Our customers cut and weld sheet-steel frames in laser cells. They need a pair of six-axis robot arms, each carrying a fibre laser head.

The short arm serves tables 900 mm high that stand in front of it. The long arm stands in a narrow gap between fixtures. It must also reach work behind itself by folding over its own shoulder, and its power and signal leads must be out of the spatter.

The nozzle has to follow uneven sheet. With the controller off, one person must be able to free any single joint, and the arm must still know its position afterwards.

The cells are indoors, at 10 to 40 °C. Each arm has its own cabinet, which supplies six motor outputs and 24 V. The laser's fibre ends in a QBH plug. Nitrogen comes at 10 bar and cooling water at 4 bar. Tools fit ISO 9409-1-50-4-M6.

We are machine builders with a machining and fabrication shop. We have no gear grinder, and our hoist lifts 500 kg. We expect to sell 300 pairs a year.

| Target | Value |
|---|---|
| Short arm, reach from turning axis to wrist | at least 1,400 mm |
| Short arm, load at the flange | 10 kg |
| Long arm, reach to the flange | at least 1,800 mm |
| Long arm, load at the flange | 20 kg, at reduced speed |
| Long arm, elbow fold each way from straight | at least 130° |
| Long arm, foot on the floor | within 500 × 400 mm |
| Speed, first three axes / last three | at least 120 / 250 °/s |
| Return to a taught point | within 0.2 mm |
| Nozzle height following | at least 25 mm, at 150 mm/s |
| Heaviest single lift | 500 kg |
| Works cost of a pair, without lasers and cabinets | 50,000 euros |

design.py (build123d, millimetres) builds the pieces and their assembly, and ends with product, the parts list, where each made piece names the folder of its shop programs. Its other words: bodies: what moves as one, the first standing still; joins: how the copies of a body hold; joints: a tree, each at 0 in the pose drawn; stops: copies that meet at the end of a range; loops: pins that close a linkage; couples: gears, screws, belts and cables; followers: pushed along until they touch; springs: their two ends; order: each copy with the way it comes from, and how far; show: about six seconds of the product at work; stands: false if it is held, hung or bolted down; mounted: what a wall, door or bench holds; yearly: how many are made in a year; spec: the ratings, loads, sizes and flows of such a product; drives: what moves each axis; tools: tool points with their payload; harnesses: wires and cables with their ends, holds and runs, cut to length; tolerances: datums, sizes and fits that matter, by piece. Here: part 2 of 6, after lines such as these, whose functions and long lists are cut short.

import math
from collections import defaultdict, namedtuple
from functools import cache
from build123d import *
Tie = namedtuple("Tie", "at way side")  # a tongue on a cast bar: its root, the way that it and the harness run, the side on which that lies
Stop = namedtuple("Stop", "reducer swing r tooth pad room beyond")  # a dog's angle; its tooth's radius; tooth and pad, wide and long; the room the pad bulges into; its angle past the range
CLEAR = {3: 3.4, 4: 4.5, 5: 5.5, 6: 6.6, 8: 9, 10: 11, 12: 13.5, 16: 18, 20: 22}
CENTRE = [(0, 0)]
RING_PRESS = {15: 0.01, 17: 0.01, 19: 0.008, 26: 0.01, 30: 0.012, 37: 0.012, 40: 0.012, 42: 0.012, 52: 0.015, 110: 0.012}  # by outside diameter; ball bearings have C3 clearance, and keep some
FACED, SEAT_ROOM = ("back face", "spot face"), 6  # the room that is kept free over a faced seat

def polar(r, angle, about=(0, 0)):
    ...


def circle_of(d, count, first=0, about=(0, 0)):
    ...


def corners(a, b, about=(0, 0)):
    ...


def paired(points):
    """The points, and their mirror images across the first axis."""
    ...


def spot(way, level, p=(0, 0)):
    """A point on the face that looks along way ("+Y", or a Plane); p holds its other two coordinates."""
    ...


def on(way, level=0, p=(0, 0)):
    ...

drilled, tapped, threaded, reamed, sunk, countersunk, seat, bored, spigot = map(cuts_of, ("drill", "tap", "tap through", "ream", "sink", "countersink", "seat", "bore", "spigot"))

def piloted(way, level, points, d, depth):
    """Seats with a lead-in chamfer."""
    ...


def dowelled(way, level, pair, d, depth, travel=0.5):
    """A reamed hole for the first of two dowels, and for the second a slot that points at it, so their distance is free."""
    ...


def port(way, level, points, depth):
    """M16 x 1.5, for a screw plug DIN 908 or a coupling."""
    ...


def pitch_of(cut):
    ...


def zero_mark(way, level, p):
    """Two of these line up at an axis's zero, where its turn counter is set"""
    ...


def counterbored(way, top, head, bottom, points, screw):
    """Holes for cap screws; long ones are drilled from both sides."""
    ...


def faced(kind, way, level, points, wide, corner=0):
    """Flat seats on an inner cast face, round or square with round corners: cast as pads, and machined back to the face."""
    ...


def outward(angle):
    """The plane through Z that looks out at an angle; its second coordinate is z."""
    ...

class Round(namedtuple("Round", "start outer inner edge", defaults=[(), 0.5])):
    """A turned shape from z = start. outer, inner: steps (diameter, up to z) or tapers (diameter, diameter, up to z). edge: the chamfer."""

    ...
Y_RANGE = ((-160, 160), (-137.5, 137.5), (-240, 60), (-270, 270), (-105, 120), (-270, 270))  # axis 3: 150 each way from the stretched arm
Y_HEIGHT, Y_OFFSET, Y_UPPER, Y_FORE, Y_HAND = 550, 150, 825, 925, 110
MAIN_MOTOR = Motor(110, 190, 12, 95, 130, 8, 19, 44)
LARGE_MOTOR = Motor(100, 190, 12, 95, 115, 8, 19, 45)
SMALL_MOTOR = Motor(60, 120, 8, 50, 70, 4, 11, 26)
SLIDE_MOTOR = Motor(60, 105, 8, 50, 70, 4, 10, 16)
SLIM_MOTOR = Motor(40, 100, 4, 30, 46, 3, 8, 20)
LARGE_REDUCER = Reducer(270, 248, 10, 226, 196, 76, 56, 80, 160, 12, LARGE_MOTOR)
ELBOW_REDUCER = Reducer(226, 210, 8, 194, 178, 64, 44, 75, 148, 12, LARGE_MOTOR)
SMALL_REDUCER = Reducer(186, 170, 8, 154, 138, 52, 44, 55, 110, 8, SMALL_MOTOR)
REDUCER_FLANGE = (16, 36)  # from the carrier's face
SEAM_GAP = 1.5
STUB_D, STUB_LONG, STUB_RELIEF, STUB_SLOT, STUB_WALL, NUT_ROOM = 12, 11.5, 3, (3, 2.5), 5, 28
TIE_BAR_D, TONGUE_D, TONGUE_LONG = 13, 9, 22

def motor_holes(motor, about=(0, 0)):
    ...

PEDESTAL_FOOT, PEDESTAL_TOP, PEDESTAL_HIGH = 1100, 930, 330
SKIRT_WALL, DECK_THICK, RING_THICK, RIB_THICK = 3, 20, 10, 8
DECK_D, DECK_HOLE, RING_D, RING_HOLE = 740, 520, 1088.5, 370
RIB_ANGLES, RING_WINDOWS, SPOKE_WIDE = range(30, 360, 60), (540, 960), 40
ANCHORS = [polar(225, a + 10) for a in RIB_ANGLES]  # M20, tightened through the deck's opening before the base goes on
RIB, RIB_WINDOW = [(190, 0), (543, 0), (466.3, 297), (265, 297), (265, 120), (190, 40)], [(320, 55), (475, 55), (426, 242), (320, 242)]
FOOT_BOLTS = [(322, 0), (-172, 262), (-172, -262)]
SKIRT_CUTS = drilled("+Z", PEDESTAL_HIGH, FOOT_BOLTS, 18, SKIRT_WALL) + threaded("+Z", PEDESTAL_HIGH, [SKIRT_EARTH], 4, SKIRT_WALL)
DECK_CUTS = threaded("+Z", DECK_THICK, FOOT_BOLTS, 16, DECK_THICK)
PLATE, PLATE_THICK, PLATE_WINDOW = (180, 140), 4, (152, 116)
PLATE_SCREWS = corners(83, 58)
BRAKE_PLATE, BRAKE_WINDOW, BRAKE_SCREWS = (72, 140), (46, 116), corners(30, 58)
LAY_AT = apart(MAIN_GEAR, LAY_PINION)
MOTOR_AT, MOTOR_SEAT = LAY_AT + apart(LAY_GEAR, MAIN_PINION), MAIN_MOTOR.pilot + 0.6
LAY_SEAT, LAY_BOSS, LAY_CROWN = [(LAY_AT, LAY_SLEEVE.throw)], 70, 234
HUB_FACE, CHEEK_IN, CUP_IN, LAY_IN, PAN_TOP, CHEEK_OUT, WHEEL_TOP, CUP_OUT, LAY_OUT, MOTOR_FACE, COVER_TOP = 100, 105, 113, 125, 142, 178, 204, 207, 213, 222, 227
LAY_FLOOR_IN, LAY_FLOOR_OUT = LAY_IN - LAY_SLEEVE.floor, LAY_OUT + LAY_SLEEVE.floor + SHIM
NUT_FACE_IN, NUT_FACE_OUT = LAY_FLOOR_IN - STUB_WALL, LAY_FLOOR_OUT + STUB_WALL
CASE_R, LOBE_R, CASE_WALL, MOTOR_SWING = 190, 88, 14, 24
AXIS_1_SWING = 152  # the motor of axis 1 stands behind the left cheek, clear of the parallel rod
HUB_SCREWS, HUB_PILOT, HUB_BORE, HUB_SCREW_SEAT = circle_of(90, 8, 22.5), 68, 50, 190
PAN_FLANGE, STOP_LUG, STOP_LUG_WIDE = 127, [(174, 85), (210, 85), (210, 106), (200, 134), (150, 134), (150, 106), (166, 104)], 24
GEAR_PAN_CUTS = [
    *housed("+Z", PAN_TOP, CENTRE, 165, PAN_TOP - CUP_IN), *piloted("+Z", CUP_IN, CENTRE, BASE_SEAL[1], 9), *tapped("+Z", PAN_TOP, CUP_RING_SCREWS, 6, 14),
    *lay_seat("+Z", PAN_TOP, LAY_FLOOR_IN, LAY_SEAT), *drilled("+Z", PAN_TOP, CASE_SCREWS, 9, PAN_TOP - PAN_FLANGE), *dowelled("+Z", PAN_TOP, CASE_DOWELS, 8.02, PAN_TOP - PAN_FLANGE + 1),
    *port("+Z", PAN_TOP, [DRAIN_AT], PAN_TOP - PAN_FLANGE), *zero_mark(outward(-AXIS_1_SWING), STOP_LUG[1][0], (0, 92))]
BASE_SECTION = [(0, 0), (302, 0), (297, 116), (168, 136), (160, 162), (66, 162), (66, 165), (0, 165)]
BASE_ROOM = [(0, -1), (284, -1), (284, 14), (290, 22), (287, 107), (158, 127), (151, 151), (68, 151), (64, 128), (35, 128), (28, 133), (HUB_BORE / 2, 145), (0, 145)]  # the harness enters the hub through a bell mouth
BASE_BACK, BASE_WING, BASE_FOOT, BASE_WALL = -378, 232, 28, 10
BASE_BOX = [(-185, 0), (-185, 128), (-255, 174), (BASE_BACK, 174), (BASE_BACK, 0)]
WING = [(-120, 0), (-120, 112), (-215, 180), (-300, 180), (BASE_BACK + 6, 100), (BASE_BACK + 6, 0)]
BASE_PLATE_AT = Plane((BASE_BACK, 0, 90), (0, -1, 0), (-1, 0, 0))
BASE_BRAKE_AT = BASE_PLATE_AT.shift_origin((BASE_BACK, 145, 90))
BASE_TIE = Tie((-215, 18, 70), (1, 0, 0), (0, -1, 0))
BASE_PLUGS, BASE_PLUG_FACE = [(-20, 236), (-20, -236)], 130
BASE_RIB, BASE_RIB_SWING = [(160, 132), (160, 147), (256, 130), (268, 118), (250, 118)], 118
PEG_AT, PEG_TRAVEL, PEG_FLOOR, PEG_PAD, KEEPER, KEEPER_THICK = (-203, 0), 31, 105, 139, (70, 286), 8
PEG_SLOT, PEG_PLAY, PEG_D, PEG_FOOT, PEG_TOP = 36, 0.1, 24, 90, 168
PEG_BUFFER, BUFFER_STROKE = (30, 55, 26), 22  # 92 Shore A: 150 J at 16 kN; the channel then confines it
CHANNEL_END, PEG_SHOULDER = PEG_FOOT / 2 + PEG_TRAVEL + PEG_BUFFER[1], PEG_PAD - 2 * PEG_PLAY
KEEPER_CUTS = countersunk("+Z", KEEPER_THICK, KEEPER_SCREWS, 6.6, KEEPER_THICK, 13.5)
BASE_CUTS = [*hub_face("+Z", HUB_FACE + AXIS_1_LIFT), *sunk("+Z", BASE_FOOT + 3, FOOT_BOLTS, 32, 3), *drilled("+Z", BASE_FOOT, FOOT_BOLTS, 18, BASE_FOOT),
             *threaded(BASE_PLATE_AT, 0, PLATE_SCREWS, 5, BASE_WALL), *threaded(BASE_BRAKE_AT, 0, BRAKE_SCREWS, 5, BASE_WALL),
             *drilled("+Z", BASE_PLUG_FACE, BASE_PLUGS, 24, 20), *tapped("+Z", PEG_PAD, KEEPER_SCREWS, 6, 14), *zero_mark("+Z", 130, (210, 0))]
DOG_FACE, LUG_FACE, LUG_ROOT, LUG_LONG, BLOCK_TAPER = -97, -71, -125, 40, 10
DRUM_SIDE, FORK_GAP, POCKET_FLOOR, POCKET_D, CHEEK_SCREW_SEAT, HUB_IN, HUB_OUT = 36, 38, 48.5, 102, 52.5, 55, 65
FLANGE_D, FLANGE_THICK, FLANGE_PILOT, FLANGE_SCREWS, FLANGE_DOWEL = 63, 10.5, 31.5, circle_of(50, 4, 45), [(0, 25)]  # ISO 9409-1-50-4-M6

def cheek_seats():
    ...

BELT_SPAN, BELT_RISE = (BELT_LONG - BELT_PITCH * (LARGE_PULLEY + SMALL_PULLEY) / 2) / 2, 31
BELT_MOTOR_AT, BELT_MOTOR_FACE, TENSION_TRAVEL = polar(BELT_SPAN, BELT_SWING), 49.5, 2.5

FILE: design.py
BELT_MOTOR_CUTS = threaded("+Z", 0, motor_holes(SMALL_MOTOR), 4, SMALL_MOTOR.flange)
Y_WRIST_BACK, Y_WRIST_SIZE, Y_WRIST_CORNER, Y_CHEEK, Y_WRIST_SIDE = -125, (178, 144), 14, 140, 75
Y_WRIST_SCREWS, Y_WRIST_SCREW_SEAT, Y_WRIST_DOWELS = corners(79.5, 62.5), -110, [(83, 0), (-83, 0)]
ANGLE_THICK, ANGLE_BACK, ANGLE_FRONT, ANGLE_FOOT = 4, -36, Y_WRIST_BACK - BELT_MOTOR_AT[0], -34  # the motor bracket, from the middle of the motor's face
ANGLE_SCREWS = [(-15, -23), (15, -23)]
Y_THROAT = paired([(80, 90), (-96, 90), (-66, 38), (-52, 8)])
Y_LID_SCREWS, Y_LID_SCREW_SEAT, Y_LID_TOP = circle_of(112, 3), 78, 82
Y_LID = Round(Y_WRIST_SIDE - 3, [(POCKET_D - 0.1, Y_WRIST_SIDE), (130, 79), (130, 122, Y_LID_TOP)])
Y_LID_CUTS = counterbored("+Z", Y_LID_TOP, Y_LID_SCREW_SEAT, Y_WRIST_SIDE, Y_LID_SCREWS, 3)
Y_WRIST_CUTS = [*cheek_seats(), *drilled("-X", Y_WRIST_BACK, Y_WRIST_SCREWS, 9, Y_WRIST_SCREW_SEAT - Y_WRIST_BACK), *reamed("-X", Y_WRIST_BACK, Y_WRIST_DOWELS, 6.02, 9), *zero_mark("+Z", Y_CHEEK / 2, (0, -43))]
for way, s in (("+Y", 1), ("-Y", -1)):
    Y_WRIST_CUTS += [*seat(way, s * Y_WRIST_SIDE, CENTRE, POCKET_D, Y_WRIST_SIDE - POCKET_FLOOR), *tapped(way, s * Y_WRIST_SIDE, Y_LID_SCREWS, 3, 9),
                     *tapped("-X", Y_WRIST_BACK, [(s * (BELT_MOTOR_FACE + v), s * (BELT_RISE + u)) for u, v in ANGLE_SCREWS], 6, 14)]

# ---------------------------------------------------------------- Yellow: column, shoulder, upper arm, elbow and forearm

JOINT_WALL, ROLL_WALL = 24, 14
MOTOR_SEAT = {LARGE_MOTOR: (114, 31.5), SMALL_MOTOR: (72, 22.5)}  # width and corner; faced through the pilot, and square to it
SCREW_SEAT = {8: 18, 12: 26}  # spot faces under the carrier's screws
CARRIER_WASHER = 2.5  # washers spread the clamp of axis 2 over the shoulder's aluminium
# The stops of axes 1 to 3: a dog under four case screws runs in a groove, and 1 degree past the range its tooth meets a pad of 92 Shore A between two plates
LARGE_STOP, ELBOW_STOP = Stop(LARGE_REDUCER, 0, 124, (14, 18), (40, 48), 54, 20), Stop(ELBOW_REDUCER, 30, 103, (10, 24), (25, 62), 34, 30)
STOP_GROOVE, STOP_POCKET, PAD_HIGH, PAD_PLATE = 11, 20, 18, 8
DOG_FOOT, DOG_TIP, FIRST_CASE_BOLT = 5, SEAM_GAP - STOP_GROOVE, 15


def carrier_bolts(reducer, swing=0, about=(0, 0)):
    return [polar(reducer.bolts / 2, swing + a, about) for a in range(60, 301, 40)]


def carrier_dowels(reducer, swing=0, about=(0, 0)):
    return [polar(reducer.bolts / 2, swing + a, about) for a in (80, 280)]


def case_bolts(reducer, about=(0, 0)):
    return circle_of(reducer.circle, 12, FIRST_CASE_BOLT, about)


def dog_screws(stop):
    return paired(case_bolts(stop.reducer)[:2])


def dog_cuts(stop):
    return drilled("-Z", REDUCER_FLANGE[0] - DOG_FOOT, dog_screws(stop), stop.reducer.screw + 0.5, DOG_FOOT)


def pad_places(stop, low, high):
    """Where the ends of a range come close enough, one pad serves both."""
    angles = {(stop.swing + a) % 360 for a in (low - stop.beyond, high + stop.beyond)}
    chord = round(math.sqrt(stop.r**2 - (stop.pad[1] / 2 + PAD_PLATE) ** 2))
    return [Rot(0, 0, a) * Pos(chord + 1, 0) for a in sorted(angles)]


def carrier_face(reducer, way, level, about, swing, wall):
    """The wall that a reducer's carrier and its motor are bolted to."""
    motor, at, bolts, back = reducer.motor, polar(reducer.offset, swing, about), carrier_bolts(reducer, swing, about), "-" + way[1]
    return [*dowelled(way, level, carrier_dowels(reducer, swing, about), 6.02, 9), *seat(way, level, [at], motor.pilot, wall + SEAT_ROOM),
            *drilled(way, level, bolts, CLEAR[reducer.bolt], wall), *threaded(way, level, motor_holes(motor, at), motor.screw, wall),
            *faced("back face", back, level - wall, [at], *MOTOR_SEAT[motor]), *faced("spot face", back, level - wall, bolts, SCREW_SEAT[reducer.bolt])]


def case_face(reducer, way, level, about):
    """The skirt, seat and pilot that take a reducer's case."""
    floor = level + REDUCER_FLANGE[1]
    return [*seat(way, level + SEAM_GAP, [about], reducer.flange + 4, REDUCER_FLANGE[1] - SEAM_GAP), *piloted(way, floor, [about], reducer.body, 29), *tapped(way, floor, case_bolts(reducer, about), reducer.screw, 18)]


COLUMN_TOP, COLUMN_R, COLUMN_FOOT_R, COLUMN_FLAT, COLUMN_FOOT, COLUMN_WALL = 335, 158, 222, 168, 46, 14
COLUMN_BOLTS = corners(138, 142)
COLUMN_PLATE_AT = Plane((-166, 0, 208), (0, 0, 1), (-1, 0, 0))
COLUMN_BRAKE_AT = Plane(on(outward(245), 166, (0, 208)))
FOOT_SLEEVE = Round(30, [(33.9, COLUMN_FOOT)], [(22, COLUMN_FOOT)])
COLUMN_TIE = Tie((-37, 0, 80), (-1, 0, 0), (0, 0, -1))
COLUMN_CUTS = [*carrier_face(LARGE_REDUCER, "+Z", COLUMN_TOP, (0, 0), 0, JOINT_WALL), *sunk("+Z", COLUMN_FOOT, COLUMN_BOLTS, 34, 16), *drilled("+Z", 30, COLUMN_BOLTS, 22, 30), *tapped(COLUMN_PLATE_AT, 0, PLATE_SCREWS, 5, 12),
               *tapped(COLUMN_BRAKE_AT, 0, BRAKE_SCREWS, 5, 10), *zero_mark("+X", COLUMN_R + 0.5, (0, COLUMN_TOP - 7))]
JOINT_FACE, SHELL_WALL = 140, 9
SHOULDER_AT = (Y_OFFSET, Y_HEIGHT)
Y_STOPS = [(LARGE_STOP, on("+Z", COLUMN_TOP), *Y_RANGE[0]), (LARGE_STOP, on("+Y", JOINT_FACE, SHOULDER_AT), *Y_RANGE[1]), (ELBOW_STOP, on("+Y", JOINT_FACE), -Y_RANGE[2][1], -Y_RANGE[2][0])]
SHOULDER_ROWS = [(-286, 524, 30), (-280, 524, 54), (-262, 519, 78), (-212, 508, 116), (-122, 524, 150), (-30, 546, 167), (50, 550, 168), (JOINT_FACE, 550, 165)]  # y, height of the centre, radius
NECK = [(0, COLUMN_TOP + SEAM_GAP), (COLUMN_R, COLUMN_TOP + SEAM_GAP), (COLUMN_R, 385), (128, 455), (70, 500), (14, 507), (0, 507)]
SHOULDER_SEAM = Plane((Y_OFFSET, -50, 560), (1, 0, 0), (0, -1, 1))
SHOULDER_SCREWS, SEAM_SCREW_SEAT = [(149, 0), (-149, 0), (0, 192), (0, -206)], 14
SHOULDER_TIE = Tie((44, 0, 556), (0, 0, -1), (1, 0, 0))
SHOULDER_BAND, SHOULDER_BAND_D, NECK_PAD, BAND_PAD, MARK_PAD = 112, 338, 165, Y_OFFSET + 173, 64
SHOULDER_CUTS = [*case_face(LARGE_REDUCER, "-Z", COLUMN_TOP, (0, 0)), *carrier_face(LARGE_REDUCER, "+Y", JOINT_FACE, SHOULDER_AT, 0, JOINT_WALL), *tapped(SHOULDER_SEAM, 0, SHOULDER_SCREWS, 6, 14),
                 *zero_mark("+X", NECK_PAD, (0, COLUMN_TOP + 9)), *zero_mark("+X", BAND_PAD, (JOINT_FACE - 7, Y_HEIGHT))]
SHOULDER_COVER_CUTS = drilled("-Z", 0, SHOULDER_SCREWS, 6.6, SEAM_SCREW_SEAT)
Y_ARM_LOBES = [(0, 0, 165), (0, Y_UPPER, 124)]
Y_ARM_IN, Y_ARM_CREASE, Y_ARM_OUT, Y_ARM_BEVEL, LID_FACE, LID_THICK = 170, 215, 304, 35, 306, 5
SHOULDER_LID, ELBOW_LID = 312, 230
SHOULDER_LID_SCREWS, ELBOW_LID_SCREWS = circle_of(290, 6, 90), circle_of(208, 3, 90)
HATCH_LEAN = math.degrees(math.asin((Y_ARM_LOBES[0][2] - Y_ARM_LOBES[1][2]) / Y_UPPER))
SPRING_PLANE, SPRING_LEVER, SPRING_PIVOT, PIVOT_GAP = 238, 55, 680, 53
HATCH_AT = Plane(Rot(0, HATCH_LEAN, 0) * Location(Plane((-167, SPRING_PLANE - 1, 408), (0, 0, 1), (-1, 0, 0))))
# The hatch closes the arm's box against twist: at the peak torque of axis 1 each screw passes 0.8 kN, and holds 1.4 kN by friction
HATCH, HATCH_WINDOW, HATCH_THICK, HATCH_PITCH = (728, 132), (696, 105), 5, 44
HATCH_SCREWS, HATCH_DOWELS = paired([(HATCH_PITCH * (k - 7.5), 59) for k in range(16)]) + corners(356, 30), [(-356, 0), (356, 0)]
HATCH_CUTS = countersunk("+Z", HATCH_THICK, HATCH_SCREWS, 5.5, HATCH_THICK, 11.3) + reamed("+Z", HATCH_THICK, HATCH_DOWELS, 8.02, HATCH_THICK)
EYE_AT, EYE_FACE = (0, 268), Y_UPPER + 125
Y_ARM_TIES = [Tie((x, 268, z), (0, 0, 1), (1, 0, 0)) for x, z in ((112, 170), (95, 430), (78, 690))]
Y_ARM_CUTS = [
    *case_face(LARGE_REDUCER, "-Y", JOINT_FACE, (0, 0)), *case_face(ELBOW_REDUCER, "-Y", JOINT_FACE, (0, Y_UPPER)), *reamed("-Y", Y_ARM_IN, [(0, SPRING_PIVOT)], 20, 120),
    *tapped("+Y", LID_FACE, SHOULDER_LID_SCREWS + [(x, z + Y_UPPER) for x, z in ELBOW_LID_SCREWS], 6, 15), *tapped(HATCH_AT, 0, HATCH_SCREWS, 5, 13), *reamed(HATCH_AT, 0, HATCH_DOWELS, 8, 15), *threaded("+Z", EYE_FACE, [EYE_AT], 16, 34),
    *(cut for _, z, r in Y_ARM_LOBES for cut in zero_mark("+X", r - 1, (JOINT_FACE + 9, z)))]
SHOULDER_LID_CUTS, ELBOW_LID_CUTS = (countersunk("+Z", LID_THICK, points, 6.6, LID_THICK, 13.5) for points in (SHOULDER_LID_SCREWS, ELBOW_LID_SCREWS))

SPRING_TUBE = (100, 92, -525, -35)  # the spring unit hangs from its pivot at z = 0
SPRING_WIRE, SPRING_D, SPRING_COILS, SPRING_FREE, SPRING_SEAT, PISTON_FACE = 14, 88, 17, 500, -509, -68  # chrome-silicon wire, shot-peened
SPRING_LINER = (91.4, 89.4, SPRING_SEAT, -51)  # spring and piston slide in it
SPRING_SPACER = (89, 60, SPRING_SEAT, SPRING_SEAT + 20)  # under the spring; it adds 60 N m with the arm level
TUBE_PIN_LEVELS = (-43, -517)
TUBE_PINS = [(way, float(way[0] + "1") * SPRING_TUBE[0] / 2) for way in ("+X", "+Y", "-X", "-Y")]
SPRING_HEAD = Round(-51, [(91, -35), (100, -27), (50, 20)], edge=1)
SPRING_FOOT = Round(-533, [(100, -525), (91, SPRING_SEAT)], [(23, SPRING_SEAT)], 1)
PISTON = Round(PISTON_FACE - 10, [(58, PISTON_FACE), (89, -54)], edge=1)
SPRING_ROD, SPRING_ROD_THREAD = (20, 0, -580, -54), 32
PISTON_CUTS = threaded("+Z", -54, CENTRE, SPRING_ROD[0], 24)
PIVOT_PIN = Round(0, [(20.04, 40), (19.96, 118)], edge=1)
PIVOT_PIN_CUTS = tapped("-Z", 0, CENTRE, 8, 16)  # for a puller
CRANK_PIN = Round(-6.5, [(19.96, 30), (30, 34)], [(12.5, 34)])
CRANK_SPACER = Round(0, [(36, 10), (36, 26, 14)], [(20.1, 14)])
ROD_BALL, ROD_END_EYE, ROD_END_LONG, ROD_END_THREAD = 29, 53, 77, 35  # ISO 12240-4, series E, size 20: M20 x 1.5


def tube_pin_holes(z, depth):
    return [cut for way, level in TUBE_PINS for cut in reamed(way, level, [(0, z)], 8, depth)]


SPRING_TUBE_CUTS = [cut for z in TUBE_PIN_LEVELS for cut in tube_pin_holes(z, 5)]
SPRING_HEAD_CUTS = tube_pin_holes(TUBE_PIN_LEVELS[0], 21) + reamed("+Y", 25, CENTRE, 23, 50)
SPRING_FOOT_CUTS = tube_pin_holes(TUBE_PIN_LEVELS[1], 21)

ROLL_FACE = 165
Y_ELBOW_ROWS = [(-156, 45, 3), (-150, 78, 3), (-134, 102, 3), (-100, 119, 3), (-40, 127, 3), (40, 127, 2.7), (110, 122, 2.2), (ROLL_FACE, 119, 2)]  # x, half width, fullness
Y_ELBOW_LOBES = [(0, 0, 123), (-62, 0, 86)]
ELBOW_SEAM = Plane(Rot(0, 0, 230) * on("+X", 28))
ELBOW_SCREWS = corners(55, 108)
Y_ELBOW_BAR, Y_ELBOW_TOP = (35, 26), 125
Y_ELBOW_TIE = Tie((*Y_ELBOW_BAR, 0), (1, 0, 0), (0, -1, 0))
Y_AXIS_TIE = Tie((-12, -9, 0), (0, 1, 0), (1, 0, 0))
Y_ELBOW_CUTS = [*carrier_face(ELBOW_REDUCER, "+Y", JOINT_FACE, (0, 0), 180, JOINT_WALL), *carrier_face(SMALL_REDUCER, "+X", ROLL_FACE, (0, 0), 180, ROLL_WALL), *tapped(ELBOW_SEAM, 0, ELBOW_SCREWS, 6, 14),
                *sunk("+Z", Y_ELBOW_TOP + 3, [Y_ELBOW_BAR], 16, 3), *tapped("+Z", Y_ELBOW_TOP, [Y_ELBOW_BAR], 8, 10), *zero_mark("+X", Y_ELBOW_LOBES[0][2], (JOINT_FACE - 6, 0)), *zero_mark("+Z", 119.5, (ROLL_FACE - 7, 0))]
SIDE_CLIP, SIDE_CLIP_FACE, SIDE_CLIP_SWING = Plane(on("-Y", 0, (30, 0))), 127, 175
COVER_SIDE = Plane(ELBOW_SEAM.location.inverse() * SIDE_CLIP.location)
ELBOW_COVER_CUTS = [*drilled("-Z", 0, ELBOW_SCREWS, 6.6, SEAM_SCREW_SEAT), *threaded(COVER_SIDE, SIDE_CLIP_FACE, CENTRE, 8, SHELL_WALL)]
Y_FORE_END, Y_FORE_D, Y_FORE_WALL = Y_FORE + Y_WRIST_BACK, 238, 7
Y_FORE_ROWS = [(160, 270, 270), (225, 228, 226), (300, 204, 194), (480, 190, 164), (640, 183, 152), (Y_FORE_END, *Y_WRIST_SIZE)]  # x, wide, high
Y_FORE_TIE = Tie((640, 14, 0), (-1, 0, 0), (0, -1, 0))
OUTLET_AT, OUTLET_FACE, SPARE_OUTLETS = (470, 40), -84, [(425, 40), (515, 40), (540, 40)]
Y_FORE_CUTS = [*case_face(SMALL_REDUCER, "-X", ROLL_FACE, (0, 0)), *tapped("+X", Y_FORE_END, Y_WRIST_SCREWS, 8, 18), *reamed("+X", Y_FORE_END, Y_WRIST_DOWELS, 6, 8), *zero_mark("+Z", Y_FORE_D / 2, (ROLL_FACE + 9, 0)),
               *sunk("-Z", OUTLET_FACE - 2, [OUTLET_AT], 26, 2), *port("-Z", OUTLET_FACE, [OUTLET_AT], 12), *threaded("-Z", OUTLET_FACE - 4, SPARE_OUTLETS, 6, 16)]

# ---------------------------------------------------------------- laser head and height slide; z counts up from the nozzle's tip

TOOL_FACE = Plane(Pos(-198, 0, 182) * Rot(0, 45, 0) * on("+X"))
SLIDE_BACK, SLIDE_FLOOR, SLIDE_FRONT, SLIDE_WIDE, SLIDE_BOTTOM, SLIDE_TOP = -128, -116, -44.5, 60, 105, 262
SCREW_AT, SCREW_LEAD, CARRIAGE_AT, CARRIAGE_BOTTOM, CARRIAGE_TOP, STROKE = (-76, 0), 4, 158, 125, 183, 15
SLIDE_POCKET = (CARRIAGE_BOTTOM - STROKE, CARRIAGE_TOP + 8 + STROKE)
BRACKET = [(-222, 158), (-174, 206), (-156, 188), (SLIDE_BACK, 188), (SLIDE_BACK, 122), (-186, 122)]
BRACKET_WIDE, BRACKET_SCREW_SEAT = 56, 12
# Slide and head come off as one: they lie in the corner of the bracket's cheek, on a dowel and four screws from the side
BRACKET_CHEEK, BRACKET_CHEEK_FACE, SLIDE_DOWEL = (-146, -114, 122, 188), 38, (SLIDE_BACK + 7, 155)
BRACKET_SCREWS = [(SLIDE_DOWEL[0], SLIDE_DOWEL[1] + z) for z in (-24, -12, 12, 24)]
BRACKET_FACE = Plane(TOOL_FACE.origin, TOOL_FACE.x_dir, -TOOL_FACE.z_dir)
FLANGE_SEAT_CUTS = [*counterbored(TOOL_FACE, 90, BRACKET_SCREW_SEAT, 0, FLANGE_SCREWS, 6), *sunk(BRACKET_FACE, 0, CENTRE, FLANGE_PILOT, 5), *reamed(BRACKET_FACE, 0, [(0, -25)], 6.03, 9)]
BRACKET_CUTS = [*FLANGE_SEAT_CUTS, *drilled("+Y", BRACKET_CHEEK_FACE, BRACKET_SCREWS, CLEAR[6], 8), *reamed("+Y", BRACKET_CHEEK_FACE, [SLIDE_DOWEL], 6.02, 8)]
CENTRING_RING = Round(-5.5, [(FLANGE_PILOT - 0.04, 4.5)], [(20, 4.5)])
RAIL_SCREWS, RAIL_SCREW_SEAT, BLOCK_SCREWS, BLOCK_TOP = [(0, CARRIAGE_AT + z) for z in (-30, 30)], SLIDE_FLOOR + 7.7, corners(13, 13, (0, CARRIAGE_AT)), SLIDE_FLOOR + 24  # ISO 12090-1, size 15
RAIL_LONG, BLOCK_LONG = 95, 64.4
RAIL_GROOVE, RAIL_LAND, LAND_ROOM = 15.2, 2.5, 14  # the rail lies between two lands
BLOCK_CUTS = tapped("+X", BLOCK_TOP, BLOCK_SCREWS, 4, 6)
NUT_SCREWS = [(SCREW_AT[0], y) for y in (-15, 15)]
# The ball screw's bearing is clamped both ways: a lock nut draws its inner ring to the screw's collar, a threaded ring its outer ring to the seat's floor
SCREW_BEARING, SCREW_NUT, SCREW_NUT_PITCH, COUPLING_AT = 210, 224, 0.75, 231
BALL_SCREW = Round(138, [(10, SLIDE_POCKET[1]), (13, SCREW_BEARING), (10.01, SCREW_NUT - 1), (10, SCREW_NUT + 5), (8, COUPLING_AT + 12)])
THREADED_RING = Round(SCREW_NUT, [(29.5, SCREW_NUT + 2), (32, COUPLING_AT)], [(22, COUPLING_AT)], 0.3)
THREADED_RING_CUTS = drilled("+Z", COUPLING_AT, circle_of(26, 2), 2, COUPLING_AT - SCREW_NUT)  # for a pin spanner
COUPLING_SCREWS = [(8.5, COUPLING_AT + z) for z in (7, 20)]  # a key reaches them through two plugged holes in the front
SLIDE_CUTS = [
    *piloted("+Z", SLIDE_TOP, [SCREW_AT], SLIDE_MOTOR.pilot, 3.5), *seat("+Z", SLIDE_TOP - 3.5, [SCREW_AT], 34, SLIDE_TOP - 3.5 - COUPLING_AT), *tapped("+Z", COUPLING_AT, [SCREW_AT], 32, COUPLING_AT - SCREW_NUT),
    *bored("+Z", SCREW_NUT, [SCREW_AT], 30 - RING_PRESS[30], SCREW_NUT - SCREW_BEARING), *drilled("+Z", SCREW_BEARING, [SCREW_AT], 24, SCREW_BEARING - SLIDE_POCKET[1]),
    *tapped("+Z", SLIDE_TOP, motor_holes(SLIDE_MOTOR, SCREW_AT), 4, 10), *tapped("+Y", SLIDE_WIDE / 2, BRACKET_SCREWS, 6, 14), *reamed("+Y", SLIDE_WIDE / 2, [SLIDE_DOWEL], 6, 8), *tapped("+X", SLIDE_FLOOR, RAIL_SCREWS, 4, 8.8),
    *drilled("+X", SLIDE_FRONT, COUPLING_SCREWS, 4.2, 22), *tapped("+X", SLIDE_FRONT, COUPLING_SCREWS, 5, 8)]

# Orange's slide is a slim upright on a flat foot; a size 12 miniature rail and an 8 x 2 ball screw lie in it
SLIM_BACK, SLIM_FLOOR, SLIM_FACE, SLIM_FRONT, SLIM_WIDE, SLIM_BOTTOM, SLIM_STEP, SLIM_TOP = -110, -100, -64.5, -58, 44, 118, 264, 285
SLIM_AT, SLIM_LEAD, SLIM_MIDDLE, SLIM_CARRIAGE = (-78, 0), 2, 183, (158, 208)
SLIM_POCKET, SLIM_PLAY = (SLIM_CARRIAGE[0] - STROKE, SLIM_CARRIAGE[1] + 7 + STROKE), 0.5
SLIM_PLATE = (SLIM_FACE + SLIM_PLAY, SLIM_POCKET[0] - STROKE - 2, SLIM_POCKET[1] + STROKE + 2)  # back, bottom, top: it shuts the pocket over the whole stroke
SLIM_RAIL, SLIM_BLOCK, SLIM_LAND, SLIM_GROOVE = (12, 8, 80), (27, 45.4), 1.5, 12.2  # wide, high, long; wide, long
SLIM_RAIL_SCREWS, SLIM_RAIL_SEAT, SLIM_BLOCK_SCREWS, SLIM_BLOCK_TOP = [(0, SLIM_MIDDLE + z) for z in (-25, 25)], SLIM_FLOOR + 3.5, corners(10, 10, (0, SLIM_MIDDLE)), SLIM_FLOOR + 13
SLIM_BLOCK_CUTS, SLIM_BLOCK_SEAT = tapped("+X", SLIM_BLOCK_TOP, SLIM_BLOCK_SCREWS, 3, 4), SLIM_BLOCK_TOP + 26.5
SLIM_NUT_SCREWS, SLIM_BEARING, SLIM_NUT, SLIM_NUT_PITCH, SLIM_COUPLING = [(SLIM_AT[0], y) for y in (-10, 10)], 234, 243, 0.5, 250
SLIM_SCREW = Round(174, [(8, SLIM_POCKET[1]), (9.5, SLIM_BEARING), (6.006, SLIM_NUT - 1), (6, SLIM_NUT + 5), (5, SLIM_COUPLING + 12)], edge=0.3)
SLIM_RING = Round(SLIM_NUT, [(16.8, SLIM_NUT + 2), (20, SLIM_COUPLING)], [(12, SLIM_COUPLING)], 0.3)
SLIM_RING_CUTS = reamed("+Z", SLIM_COUPLING, circle_of(15.5, 2), 2, 2)  # for a pin spanner
SLIM_CLIP, SLIM_CLIP_SWING = (-100, 258), 10
SLIM_KEYHOLES = [(SLIM_AT[0] + 6.5, SLIM_COUPLING + z) for z in (7, 20)]  # a key reaches the coupling's screws through two plugged holes
SLIM_HOOD = [(18, -96), (18, -112), (10, -120), (-32, -120), (-48, -108), (-48, -94), (-26, -94), (-22, -103), (-16, -103), (-16, -96)]  # the motor's angled connector
SLIM_SOCKET = on("+Z", -94, (-37, 0))
FOOT = [(-222, 158), (-174, 206), (-167, 199), (-167, 166), (-126, 166), (-112, 175), (-99, 175), (-99, 139), (-112, 139), (-126, 148), (-212, 148)]
FOOT_HOLLOWS, FOOT_DOWEL = (3, 4, 9), (SLIM_BACK + 5, 157)
FOOT_SCREWS = [(FOOT_DOWEL[0], FOOT_DOWEL[1] + z) for z in (-11, 11)]  # from the far side, through the foot's cheek
FOOT_CUTS = [*FLANGE_SEAT_CUTS, *drilled("-Y", -BRACKET_WIDE / 2, FOOT_SCREWS, CLEAR[5], 6), *reamed("-Y", -BRACKET_WIDE / 2, [FOOT_DOWEL], 6.02, 6)]
SLIM_CUTS = [
    *piloted("+Z", SLIM_TOP, [SLIM_AT], SLIM_MOTOR.pilot, 3.5), *seat("+Z", SLIM_TOP - 3.5, [SLIM_AT], 22, SLIM_TOP - 3.5 - SLIM_COUPLING),
    *sunk("+Z", SLIM_COUPLING, [SLIM_AT], 19, SLIM_COUPLING - SLIM_NUT), *(cut._replace(fine=1) for cut in tapped("+Z", SLIM_COUPLING, [SLIM_AT], 20, SLIM_COUPLING - SLIM_NUT)), *bored("+Z", SLIM_NUT, [SLIM_AT], 17 - RING_PRESS[17], SLIM_NUT - SLIM_BEARING),
    *drilled("+Z", SLIM_BEARING, [SLIM_AT], 13, SLIM_BEARING - SLIM_POCKET[1]), *tapped("+Z", SLIM_TOP, motor_holes(SLIM_MOTOR, SLIM_AT), 3, 8),
    *tapped("-Y", -SLIM_WIDE / 2, FOOT_SCREWS, 5, 15.5), *reamed("-Y", -SLIM_WIDE / 2, [FOOT_DOWEL], 6, 10), *threaded("+X", SLIM_FLOOR, SLIM_RAIL_SCREWS, 3, SLIM_FLOOR - SLIM_BACK),
    *drilled("-Y", -SLIM_WIDE / 2, SLIM_KEYHOLES, 4.2, 18), *tapped("-Y", -SLIM_WIDE / 2, SLIM_KEYHOLES, 5, 8), *tapped("-Y", -SLIM_WIDE / 2, [SLIM_CLIP], 8, 10)]

HEAD_HALF, HEAD_BOTTOM, HEAD_STEP, HEAD_TOP = 31, 125, 156, 243
HEAD_SCREWS = [(y, z) for y in (-24, 24) for z in (166, 200)]
CARRIAGE_PLATE = (SLIDE_FRONT + 0.5, SLIDE_POCKET[0] - STROKE - 2, SLIDE_POCKET[1] + STROKE + 2)  # back, bottom, top: it shuts the pocket over the whole stroke
CARRIAGE_CUTS = [*reamed("-Z", CARRIAGE_BOTTOM, [SCREW_AT], 20, CARRIAGE_TOP - CARRIAGE_BOTTOM), *tapped("+Z", CARRIAGE_TOP, NUT_SCREWS, 3, 6.5),
                 *counterbored("+X", -HEAD_HALF, -62, BLOCK_TOP, BLOCK_SCREWS, 4), *threaded("+X", -HEAD_HALF, HEAD_SCREWS, 4, 13)]
SLIM_NECK = (-30, 30, 159, 207)  # it bridges the gap to the head
SLIM_CARRIAGE_CUTS = [*reamed("-Z", SLIM_CARRIAGE[0], [SLIM_AT], 14, SLIM_CARRIAGE[1] - SLIM_CARRIAGE[0]), *tapped("+Z", SLIM_CARRIAGE[1], SLIM_NUT_SCREWS, 3, 7.5),
                      *counterbored("+X", -HEAD_HALF, SLIM_BLOCK_SEAT, SLIM_BLOCK_TOP, SLIM_BLOCK_SCREWS, 3), *tapped("+X", -HEAD_HALF, HEAD_SCREWS, 4, 14)]
WATER_BLOCK, WATER_AT = (-13, 28, -52, 165, 232), (6, -42)  # x from, x to, side, z from, z to

DRAWER_SLOT, DRAWER_AT, DRAWER_HALF, DRAWER_BACK = (42, 11), 148, 5.4, -17
FOCUS_SEAT, COLLIMATOR_SEAT, LENS_D, LENS_EDGE = 197, 263.7, 30, 4  # the focus lies 1 under the nozzle
BEAM_BORE, GLASS_THICK, GLASS_SEAT, SEAL_HIGH = 20, 5, 26, 2
INSULATOR_AT, INSULATOR_THICK, NOZZLE_SEAL, NOZZLE_SEAL_HIGH = 62, 6, 17.4, 1.2  # an O-ring on each side, squeezed by a fifth
LENS_CELL, CELL_ROOM = Round(189, [(33, 202)], [(24, FOCUS_SEAT), (LENS_D, 202)], 0.3), 34.5  # three screws shift it, and the focus with it, to centre the beam in the nozzle
CENTRING, CENTRING_AT, CENTRING_FACE = [outward(a) for a in (0, 120, 240)], (0, 193), 33.5  # the two slanted holes start in spot faces
SLOT_FLOOR = DRAWER_AT - DRAWER_SLOT[1] / 2
GAS_AT, SENSOR_AT, SENSOR_FACE, CONTACT_AT = (0, 139), (0, 88), 21, (0, 12)
DRAWER_SCREWS = [(y, DRAWER_AT) for y in (-24.5, 24.5)]
HEAD_CUTS = [
    *drilled("+Z", LENS_CELL.start, CENTRE, BEAM_BORE, LENS_CELL.start - HEAD_BOTTOM), *sunk("+Z", HEAD_TOP, CENTRE, CELL_ROOM, HEAD_TOP - LENS_CELL.start), *tapped("+Z", HEAD_TOP, CENTRE, 36, 12), *tapped("-Z", HEAD_BOTTOM, CENTRE, 36, 9),
    *(cut for way in CENTRING[1:] for cut in sunk(way, CENTRING_FACE + 5, [CENTRING_AT], 7, 5)),
    *(cut for way, level in zip(CENTRING, (HEAD_HALF, CENTRING_FACE, CENTRING_FACE)) for cut in threaded(way, level, [CENTRING_AT], 4, level - 17)),
    *counterbored("+X", HEAD_HALF, 27, -HEAD_HALF, HEAD_SCREWS, 4), *tapped("+X", 28, DRAWER_SCREWS, 3, 8), *drilled("+Y", 28, [GAS_AT], 4.2, 19), *tapped("+Y", 28, [GAS_AT], 5, 7),
    *drilled("+Z", WATER_BLOCK[4], [WATER_AT], 4.2, 34), *drilled("-Z", WATER_BLOCK[3], [WATER_AT], 4.2, 34), *tapped("+Z", WATER_BLOCK[4], [WATER_AT], 5, 7), *tapped("-Z", WATER_BLOCK[3], [WATER_AT], 5, 7)]
DRAWER_CUTS = [*sunk("-Z", SLOT_FLOOR, CENTRE, 26, SEAL_HIGH + GLASS_THICK), *drilled("-Z", DRAWER_AT - DRAWER_HALF, CENTRE, BEAM_BORE, 2 * DRAWER_HALF), *drilled("+X", 33, DRAWER_SCREWS, 3.4, 5)]
NOZZLE = Round(0, [(3.5, 11, 9), (11, 14), (6.4, 17.5), (8, 23)], [(1.5, 5), (4, 23)], 0.3)
SENSOR_CONE = Round(14, [(12, 22, 58), (27, INSULATOR_AT)], [(6.8, 40), (12, INSULATOR_AT - NOZZLE_SEAL_HIGH), (NOZZLE_SEAL, INSULATOR_AT)], 0.3)
SENSOR_CONE_CUTS = threaded("-Z", 14, CENTRE, 8, 12)
NOZZLE_NUT = Round(54, [(30, 42, 62), (42, 76)], [(25, 57), (30.2, 64), (36, 76)], 0.4)
CONE_BUSH = Round(57, [(30.1, 61.8)], [(22.4, 58), (27.1, 61.8)], 0.2)  # it keeps the cone off the earthed nut
FOCUS_TUBE = Round(INSULATOR_AT + INSULATOR_THICK, [(36, 75), (33.5, 78), (44, HEAD_BOTTOM), (33.5, 128), (36, 133)], [(NOZZLE_SEAL, INSULATOR_AT + INSULATOR_THICK + NOZZLE_SEAL_HIGH), (14, 100), (18, 133)])
# The sensor's signal: a probe with a sprung plunger at each end stands in a PTFE sleeve, squeezed by 2.7 between the cone and the socket's centre pin, which reaches across it
CONTACT_SLEEVE, SENSOR_PIN = (3, 1.5, FOCUS_TUBE.start, 85), 1.3
SENSOR_CONTACT = Round(INSULATOR_AT, [(0.9, 65), (1.54, 85), (0.9, SENSOR_AT[1] - SENSOR_PIN / 2)], edge=0)
FOCUS_TUBE_CUTS = [*sunk("+Y", SENSOR_FACE + 1, [SENSOR_AT], 10, 1), *tapped("+Y", SENSOR_FACE, [SENSOR_AT], 5, 6), *reamed("-Z", FOCUS_TUBE.start, [CONTACT_AT], 2.97, 23)]
COLLIMATOR = Round(234, [(36, 240), (33.5, HEAD_TOP), (45, 292), (33.5, 295), (36, 306)], [(LENS_D, COLLIMATOR_SEAT), (24, 306)])
LENS_SPACER = Round(FOCUS_SEAT + LENS_EDGE + SEAL_HIGH, [(LENS_D - 0.2, COLLIMATOR_SEAT - LENS_EDGE)], [(25, COLLIMATOR_SEAT - LENS_EDGE)], 0.3)
# The focus ring runs on M36 x 1.5 and M32 x 1: a turn moves the fibre by 0.5 and the focus by 3.6. A set screw on a flat keeps the socket from turning, and locks it.
FOCUS_RING, FOCUS_LOCK, SOCKET_FLAT = Round(296, [(45, 316), (45, 39, 322)], [(36, 313), (32, 322)]), 285, 10.5
FOCUS_RING_CUTS = [cut for a in range(0, 360, 30) for cut in reamed(outward(a), 22.5, [(0, 299)], 2, 1)]
COLLIMATOR_CUTS = threaded("+X", 22.5, [(0, FOCUS_LOCK)], 5, 11)
FIBRE_SOCKET = Round(278, [(23.96, 311), (32, 326), (36, 348), (38, 366)], [(16, 335), (20, 354), (25.2, 357.1), (20, 366)])
FIBRE_PLUG, BAYONET_AT, BAYONET_TURN = Round(335, [(19.96, 366), (30, 378), (24, 430), (27, 450)]), 355.55, 45
RELIEF_D, RELIEF_R, RELIEF_BEND = 20, 75, 65
CONDUIT_D, FIBRE_D, HOLDER_HIGH, FIBRE_CLIP_HIGH, CLIP_HIGH = 34, 12, 62, 13, 25
CONDUIT_BORE, ARMOUR_BORE, HOSES_D, HOSE_CLIP_HIGH, TWIN_EYES = 25, 8, 15, 16, (CLIP_HIGH, 53)
GUIDE_PLAY, GUIDE_EYES, GUIDE_WALL, GUIDE_LONG = 6, (30, 64.5), 5, 40  # two short sleeves, in which conduit and fibre slide
ELBOW_FITTING = (18, 0, 10)  # its mouth
MAIN_BARREL = [(0, -12), (55, -12), (58, -20), (67, -34), (67, -108), (66, -108), (66, -110), (67, -110), (67, -150), (66, -150), (66, -160), (0, -160)]  # stator and brake housings
MAIN_CAP, MAIN_CAP_FROM, MAIN_CAP_EDGE, MAIN_FLAT = [(0, 0, 71), (94, 0, 32)], -152, 12, 58  # the resolver's cover with the connection box; the flat leaves room for the plugs
MAIN_LID_SCREWS = paired([(100, 11), (16, 51), (-16, 51), (-51, 16)])
MAIN_SOCKETS, MAIN_SOCKET_FACE = [(104, 0), (70, 0)], -140  # of each motor: power and brake, resolver
TAIL_SOCKETS, SOCKET_SIZES = [(0, -13), (0, 13)], [(14.4, 10.2, 9.2), (13.5, 7.5, 6.2)]
BELT_MOTOR_SIDE = Plane(on("-X", -SMALL_MOTOR.square / 2, (0, -86)))

# ---------------------------------------------------------------- sketches and features


def outline(points, r=0):
    face = Face(Wire.make_polygon([Vector(p) for p in points]))
    face = face if face.normal_at().Z > 0 else Face(Wire.make_polygon([Vector(p) for p in points[::-1]]))
    return face.fillet_2d(r, face.vertices()) if r else face


def oblong(wide, high, r=0, about=(0, 0)):
    return outline(corners(wide / 2, high / 2, about), r)


def span(a0, a1, b0, b1, r=0):
    return oblong(abs(a1 - a0), abs(b1 - b0), r, ((a0 + a1) / 2, (b0 + b1) / 2))


def disc(d, about=(0, 0)):
    return Face(Wire.make_circle(d / 2, Plane((*about, 0))))


def belt_round(lobes, less=0):
    """The outline drawn taut round circles (a, b, radius), which are listed anticlockwise."""
    lobes = [(a, b, r - less) for a, b, r in lobes]
    pairs = list(zip(lobes, lobes[1:] + lobes[:1]))
    leave = [math.degrees(math.atan2(q[1] - p[1], q[0] - p[0]) - math.acos((p[2] - q[2]) / math.dist(p[:2], q[:2]))) for p, q in pairs]
    edges = []
    for k, (p, q) in enumerate(pairs):
        wrap = (leave[k] - leave[k - 1]) % 360
        edges.append(Edge.make_three_point_arc(*(polar(p[2], leave[k - 1] + wrap * t, p) for t in (0, 0.5, 1))))
        edges.append(Edge.make_line(polar(p[2], leave[k], p), polar(q[2], leave[k], q)))
    return Face(Wire(edges))


def slot(wide, travel, about=(0, 0), swing=0):
    """The room of a round pin that moves by travel each way."""
    return belt_round([(*polar(s * travel, swing, about), wide / 2) for s in (1, -1)])


def curved_slot(wide, r, start, end):
    sides = [Edge.make_three_point_arc(*(polar(r + s * wide / 2, a) for a in (start, (start + end) / 2, end))) for s in (1, -1)]
    ends = [Edge.make_three_point_arc(*(polar(wide / 2, a + s * t, polar(r, a)) for t in (0, 90, 180))) for a, s in ((start, -1), (end, 1))]
    return Face(Wire(sides + ends))


def full_round(half, fullness):
    """A section between a circle (fullness 2) and a square."""
    reach = lambda a: half / (abs(math.cos(math.radians(a))) ** fullness + abs(math.sin(math.radians(a))) ** fullness) ** (1 / fullness)
    return Face(Wire([Edge.make_spline([Vector(polar(reach(a), a)) for a in range(0, 360, 15)], periodic=True, parameters=list(range(25)))]))


def oval(a0, a1, b0, b1, fullness=2):
    """A section from a0 to a1 and from b0 to b1, between an ellipse (fullness 2) and a rectangle."""
    reach = lambda t: (abs(math.cos(math.radians(t))) ** fullness + abs(math.sin(math.radians(t))) ** fullness) ** (-1 / fullness)
    points = [Vector((a0 + a1 + u * (a1 - a0)) / 2, (b0 + b1 + v * (b1 - b0)) / 2) for u, v in (polar(reach(t), t) for t in range(-180, 180, 15))]
    return Face(Wire([Edge.make_spline(points, periodic=True, parameters=list(range(25)))]))


def even(rows, count=18):
    """Rows at even steps, on curves that pass through the given ones without overshooting them."""
    steps = [math.dist(a, b) for a, b in zip(rows, rows[1:])]
    rates = [[(v - u) / h for u, v in zip(a, b)] for a, b, h in zip(rows, rows[1:], steps)]
    slopes = [rates[0], *([2 * p * q / (p + q) if p * q > 0 else 0 for p, q in zip(a, b)] for a, b in zip(rates, rates[1:])), rates[-1]]
    out = []
    for i in range(count):
        s, k = i * sum(steps) / (count - 1), 0
        while k < len(steps) - 1 and s > steps[k]:
            s, k = s - steps[k], k + 1
        t, h = s / steps[k], steps[k]
        out.append([(1 + 2 * t) * (1 - t) ** 2 * a + t * (1 - t) ** 2 * h * p + t * t * (3 - 2 * t) * b + t * t * (t - 1) * h * q for a, b, p, q in zip(rows[k], rows[k + 1], slopes[k], slopes[k + 1])])
    return out


def lay(axis, level, sketch):
    plane = axis.offset(level) if isinstance(axis, Plane) else {"X": Plane.YZ.offset(level), "Y": Plane.XZ.offset(-level), "Z": Plane.XY.offset(level)}[axis]
    return plane * sketch


def slab(axis, start, end, sketch, mode=Mode.ADD):
    """Extrudes one sketch or several along an axis, from one level to another."""
    along = spot(axis, end) - spot(axis, start)
    extrude([lay(axis, start, s) for s in (sketch if isinstance(sketch, list) else [sketch])], along.length, along.normalized(), mode=mode)


def boss(axis, start, end, d, points=CENTRE, mode=Mode.ADD):
    slab(axis, start, end, [disc(d, p) for p in points], mode)


def tie_bar(axis, start, end, *ties, mode=Mode.ADD):
    for tie in ties:
        boss(axis, start, end, TIE_BAR_D, [[v for v, k in zip(tie.at, "XYZ") if k != axis]], mode)
        boss(Plane(tie.at, z_dir=tie.way), 0, TONGUE_LONG, TONGUE_D, mode=mode)


def blend(axis, sections, ruled=True, mode=Mode.ADD):
    loft([lay(axis, level, sketch) for level, sketch in sections], ruled=ruled, mode=mode)


def turn(section, r=0, mode=Mode.ADD):
    """Revolves a half section (radius, z) about Z; r rounds its corners between the two end faces."""
    face = outline(section.section() if isinstance(section, Round) else section)
    if r:
        ends = face.bounding_box()
        face = face.fillet_2d(r, [v for v in face.vertices() if v.X > 0 and ends.min.Y + 4 < v.Y < ends.max.Y - 4])
    revolve(Plane.XZ * face, Axis.Z, mode=mode)


def cutter(cut):
    """The room that one hole, seat or spigot takes, with its mouth at z = 0."""
    r, deep, over, point = cut.d / 2, -cut.depth, 0.01, 0.6
    if cut.kind == "slot":
        return Solid.extrude(slot(cut.d, cut.run.length), (0, 0, deep))
    if cut.kind in FACED:
        return Solid.extrude(oblong(cut.d, cut.d, cut.core) if cut.core else disc(cut.d), (0, 0, deep))
    if cut.kind == "tap":
        core, floor = round(cut.d - pitch_of(cut), 1) / 2, deep - 2 * pitch_of(cut)
        section = [(0, over), (r, over), (r, deep), (core, deep), (core, floor), (0, floor - point * core * (cut.d < 25))]
    elif cut.kind == "ream" and cut.d <= max(13, 2 * cut.depth):
        drill = r - 0.04
        section = [(0, over), (r, over), (r, deep), (drill, deep), (drill, deep - 0.95), (0, deep - 1 - point * (drill - 0.06))]
    elif cut.kind == "ream":
        section = [(0, over), (r, over), (r, deep), (r - 0.25, deep), (r - 0.25, deep - 1), (0, deep - 1)]
    elif cut.kind == "countersink":
        section = [(0, over), (cut.core / 2 + over, over), (r, r - cut.core / 2), (r, deep - over), (0, deep - over)]
    else:
        deep -= over * (cut.kind in ("drill", "tap through"))
        section = [(cut.core / 2, 0), *[(r + cut.lead, 0)] * bool(cut.lead), (r, -cut.lead), (r, deep), (cut.core / 2, deep)]
    return Solid.revolve(Plane.XZ * outline(section), 360, Axis.Z)


def bore(cuts):
    for kind in dict.fromkeys((c.kind, c.d) for c in cuts):
        add([Plane(c.at, x_dir=c.run, z_dir=c.out).location * cutter(c) for c in cuts if (c.kind, c.d) == kind], mode=Mode.SUBTRACT)


def key_outline(key, z):
    return slot(key.wide, (key.long - key.wide) / 2, (0, z), 90)


def keyseat(key, z):
    slab("X", key.floor, key.top, key_outline(key, z), Mode.SUBTRACT)


def keyway(key, hub):
    slab("Z", hub.start, hub.outer[-1][-1], span(0, key.top, -key.wide / 2, key.wide / 2), Mode.SUBTRACT)


def half_tooth(gear, r):
    """Half the angle that an involute tooth spans at radius r, in degrees."""
    involute, pressure = lambda a: math.tan(a) - a, math.radians(20)
    base = gear.module * gear.teeth / 2 * math.cos(pressure)
    return math.degrees((math.pi / 2 + 2 * gear.shift * math.tan(pressure) - gear.play / gear.module) / gear.teeth + involute(pressure) - involute(math.acos(min(base / r, 1))))


def tooth_gaps(gear):
    """All that lies outside a gear's teeth; one tooth points along X."""
    pitch = gear.module * gear.teeth / 2
    root, top = pitch - gear.module * (1.25 - gear.shift), pitch + gear.module * (1.05 + gear.shift)
    foot = max(root, pitch * math.cos(math.radians(20)))
    edges, step = [], 360 / gear.teeth
    for k in range(gear.teeth):
        at = lambda r, side, n=k: polar(r, n * step + side * half_tooth(gear, r))
        for side in (-1, 1):
            if gear.teeth < 30:
                edges.append(Edge.make_spline([Vector(at(foot + (top - foot) * t, side)) for t in (0, 0.1, 0.3, 0.6, 1)]))
            else:
                edges.append(Edge.make_three_point_arc(*(at(foot + (top - foot) * t, side) for t in (0, 0.45, 1))))
            if foot > root:
                edges.append(Edge.make_line(at(root, side), at(foot, side)))
        edges += [Edge.make_line(at(top, -1), at(top, 1)), Edge.make_line(at(root, 1), at(root, -1, k + 1))]
    return Face(Wire.make_circle(top + 2), [Wire(edges)])


def toothed(shape):
    """From where to where a gear blank has its largest diameter."""
    rim = shape.side(shape.outer)
    return [z for r, z in rim if r == max(rim)[0]]


def turned_piece(shape, cuts=(), gear=None):
    with BuildPart() as piece:
        turn(shape)
        if gear:
            slab("Z", *toothed(shape), tooth_gaps(gear), Mode.SUBTRACT)
        bore(cuts)
    return piece.part


def bar_piece(size, cuts=()):
    outside, inside, start, end = size
    return turned_piece(Round(start, [(outside, end)], [(inside, end)], 0), cuts)


def flat_piece(sketch, thick, windows=(), cuts=()):
    with BuildPart() as piece:
        slab("Z", 0, thick, sketch)
        if windows:
            slab("Z", 0, thick, list(windows), Mode.SUBTRACT)
        bore(cuts)
    return piece.part


# ---------------------------------------------------------------- pedestal


def skirt_line(less, steps=2):
    """The skirt's outside (less = 0) or inside, from the deck to the floor: the flat, the rounded edge and the cone."""
    lean, r = math.degrees(math.atan((PEDESTAL_FOOT - PEDESTAL_TOP) / 2 / PEDESTAL_HIGH)), 15
    centre = (PEDESTAL_TOP / 2 - r * math.tan(math.radians(45 - lean / 2)), PEDESTAL_HIGH - r)
    edge = [polar(r - less, a, centre) for a in (90 - (90 - lean) * k / steps for k in range(steps + 1))]
    return [(DECK_HOLE / 2, PEDESTAL_HIGH - less), *edge, polar((centre[1] + 2) / math.cos(math.radians(lean)), lean - 90, edge[-1])]


def make_pedestal_skirt():
    with BuildPart() as skirt:
        with BuildSketch(Plane.XZ):
            with BuildLine():
                lines = skirt_line(0), skirt_line(SKIRT_WALL)
                for line in lines:
                    Line(*line[:2])
                    ThreePointArc(*line[1:4])
                    Line(*line[3:])
                for end in (0, -1):
                    Line(lines[0][end], lines[1][end])
            make_face()
        revolve(axis=Axis.Z)
        bore(SKIRT_CUTS)
    return skirt.part


def make_pedestal_deck(cuts=DECK_CUTS):
    return flat_piece(disc(DECK_D), DECK_THICK, [disc(DECK_HOLE)], cuts)


def make_pedestal_ring():
    inside, outside = RING_WINDOWS
    with BuildPart() as foot:
        boss("Z", 0, RING_THICK, RING_D)
        boss("Z", 0, RING_THICK, outside, mode=Mode.SUBTRACT)
        boss("Z", 0, RING_THICK, inside)
        slab("Z", 0, RING_THICK, [Rot(0, 0, a) * span(inside / 2 - 5, outside / 2 + 5, -SPOKE_WIDE / 2, SPOKE_WIDE / 2) for a in RIB_ANGLES])
        slab("Z", 0, RING_THICK, [disc(RING_HOLE), *(disc(CLEAR[20], p) for p in ANCHORS)], Mode.SUBTRACT)
    return foot.part


def make_pedestal_rib():
    return flat_piece(outline(RIB), RIB_THICK, [outline(RIB_WINDOW, 20)])


# ---------------------------------------------------------------- Orange: castings


def peg_slot():
    return oblong(PEG_SLOT, 2 * CHANNEL_END - 20, 9.5, PEG_AT)


def make_base(cuts=BASE_CUTS, milled=True):
    """A round foot with a front lug, and a connector box between two wings at the back."""
    with BuildPart() as base:
        turn(BASE_SECTION, 8)
        for s in (1, -1):
            blend("Z", [(BASE_FOOT + 3, span(-400, -70, s * BASE_WING, s * 330)), (140, span(-400, -150, s * BASE_WING, s * 330))], mode=Mode.SUBTRACT)
            slab("Y", s * (BASE_WING - 16), s * BASE_WING, outline(WING))
        slab("Y", 8 - BASE_WING, BASE_WING - 8, outline(BASE_BOX))
        slab("Z", 0, BASE_FOOT + 3, outline(paired([(-60, 290), (-190, 290), (BASE_BACK + 6, 244)]), 10))
        slab("Z", 0, BASE_FOOT + 3, belt_round([(250, 0, 70), (*FOOT_BOLTS[0], 27)]))
        boss("Z", 116, BASE_PLUG_FACE, 42, BASE_PLUGS)
        for s in (1, -1):
            slab(Plane.XZ.rotated((0, 0, s * BASE_RIB_SWING)), -7, 7, outline(BASE_RIB))
        with BuildPart(mode=Mode.SUBTRACT):
            turn(BASE_ROOM)
            slab("Z", -1, 170, [span(-400, -58, s * (BASE_WING - 16), s * 330) for s in (1, -1)], Mode.SUBTRACT)
            slab("Y", 16 - BASE_WING, BASE_WING - 16, outline([(-150, -1), (-150, 100), (-192, 100), (-192, 121), (-258, 164), (BASE_BACK + BASE_WALL, 164), (BASE_BACK + BASE_WALL, -1)]))
            with BuildPart(mode=Mode.SUBTRACT):  # ribs and a tie post
                for angle in (0, 60, 120, 240, 300):
                    slab(Plane.XZ.rotated((0, 0, angle)), -4, 4, outline([(58, 130), (270, 60), (295, 60), (295, 160), (58, 160)]))
                tie_bar("Z", 55, 170, BASE_TIE)
                slab("Z", PEG_PAD - 10, 170, oblong(KEEPER[0] + 22, KEEPER[1] + 22, 20, PEG_AT))
        pad = oblong(KEEPER[0] + 4, KEEPER[1] + 4, 12, PEG_AT)
        slab("Z", PEG_FLOOR - 8, PEG_PAD, pad)
        slab("Z", PEG_PAD, 170, pad, Mode.SUBTRACT)
        slab("Z", PEG_FLOOR, PEG_PAD, oblong(PEG_BUFFER[0] - 0.6, 2 * CHANNEL_END, 0, PEG_AT), Mode.SUBTRACT)
        if milled:
            slab("Z", PEG_FLOOR, PEG_PAD, peg_slot(), Mode.SUBTRACT)
        boss("Z", 120, 170, HUB_BORE, mode=Mode.SUBTRACT)
        for at, window in ((BASE_PLATE_AT, PLATE_WINDOW), (BASE_BRAKE_AT, BRAKE_WINDOW)):
            slab(at, 0, -BASE_WALL, oblong(*window, 6), Mode.SUBTRACT)
        bore(cuts)
    return base.part


def make_stop_peg():
    with BuildPart() as peg:
        slab("Z", PEG_FLOOR, PEG_SHOULDER, oblong(PEG_SLOT - 2 * PEG_PLAY, PEG_FOOT, 3))
        boss("Z", PEG_FLOOR, PEG_TOP, PEG_D)
    return peg.part


def make_peg_buffer():
    return flat_piece(oblong(*PEG_BUFFER[:2]), PEG_BUFFER[2])


def make_keeper_plate(cuts=KEEPER_CUTS):
    return flat_piece(oblong(*KEEPER, 11, PEG_AT), KEEPER_THICK, [slot(PEG_D + 1, PEG_TRAVEL + BUFFER_STROKE + 2, PEG_AT, 90)], cuts)


def lay_crown():
    """The boss behind the lay shaft's outer sleeve, flattened beside the motor."""
    return (disc(LAY_BOSS - 8, (LAY_AT, 0)) - oblong(MAIN_MOTOR.square + 8, 200, 0, (MOTOR_AT, 0))).face()


def gear_case_outline(less=0, place=list):
    (a, b), (c, d) = place([(0, 0), (MOTOR_AT, 0)])
    return belt_round([(a, b, CASE_R), (c, d, LOBE_R)], less)


def make_gear_pan(cuts=GEAR_PAN_CUTS):
    with BuildPart() as pan:
        slab("Z", PAN_FLANGE, PAN_TOP - 6, gear_case_outline(2))
        slab("Z", PAN_FLANGE, PAN_TOP, gear_case_outline(8))
        turn([(0, CHEEK_IN), (138, CHEEK_IN), (141, CHEEK_IN - 3), (150, CHEEK_IN - 3), (158, CHEEK_IN + 6), (160, PAN_FLANGE), (0, PAN_FLANGE)])
        boss("Z", LAY_FLOOR_IN - 11, PAN_FLANGE, LAY_BOSS, [(LAY_AT, 0)])
        boss("Z", CHEEK_IN - 3, NUT_FACE_IN, NUT_ROOM, LAY_SEAT, Mode.SUBTRACT)
        slab(Plane.XZ.rotated((0, 0, -AXIS_1_SWING)), -STOP_LUG_WIDE / 2, STOP_LUG_WIDE / 2, outline(STOP_LUG))
        with BuildPart(mode=Mode.SUBTRACT):  # oil sump
            turn([(102, PAN_TOP), (106, 117), (143, 117), (150, PAN_TOP)])
            boss("Z", 115, PAN_TOP, LAY_BOSS, [(LAY_AT, 0)], Mode.SUBTRACT)
        bore(cuts)
    return pan.part


def stop_block(swing, face, long, foot, top):
    """A dog or a lug of axis 2, from the side; face and long count forward from the ray at swing."""
    return Rot(0, 0, -swing) * outline([(face, foot), (face, top), (face + long - math.copysign(BLOCK_TAPER, long), top - BLOCK_TAPER), (face + long, foot)])
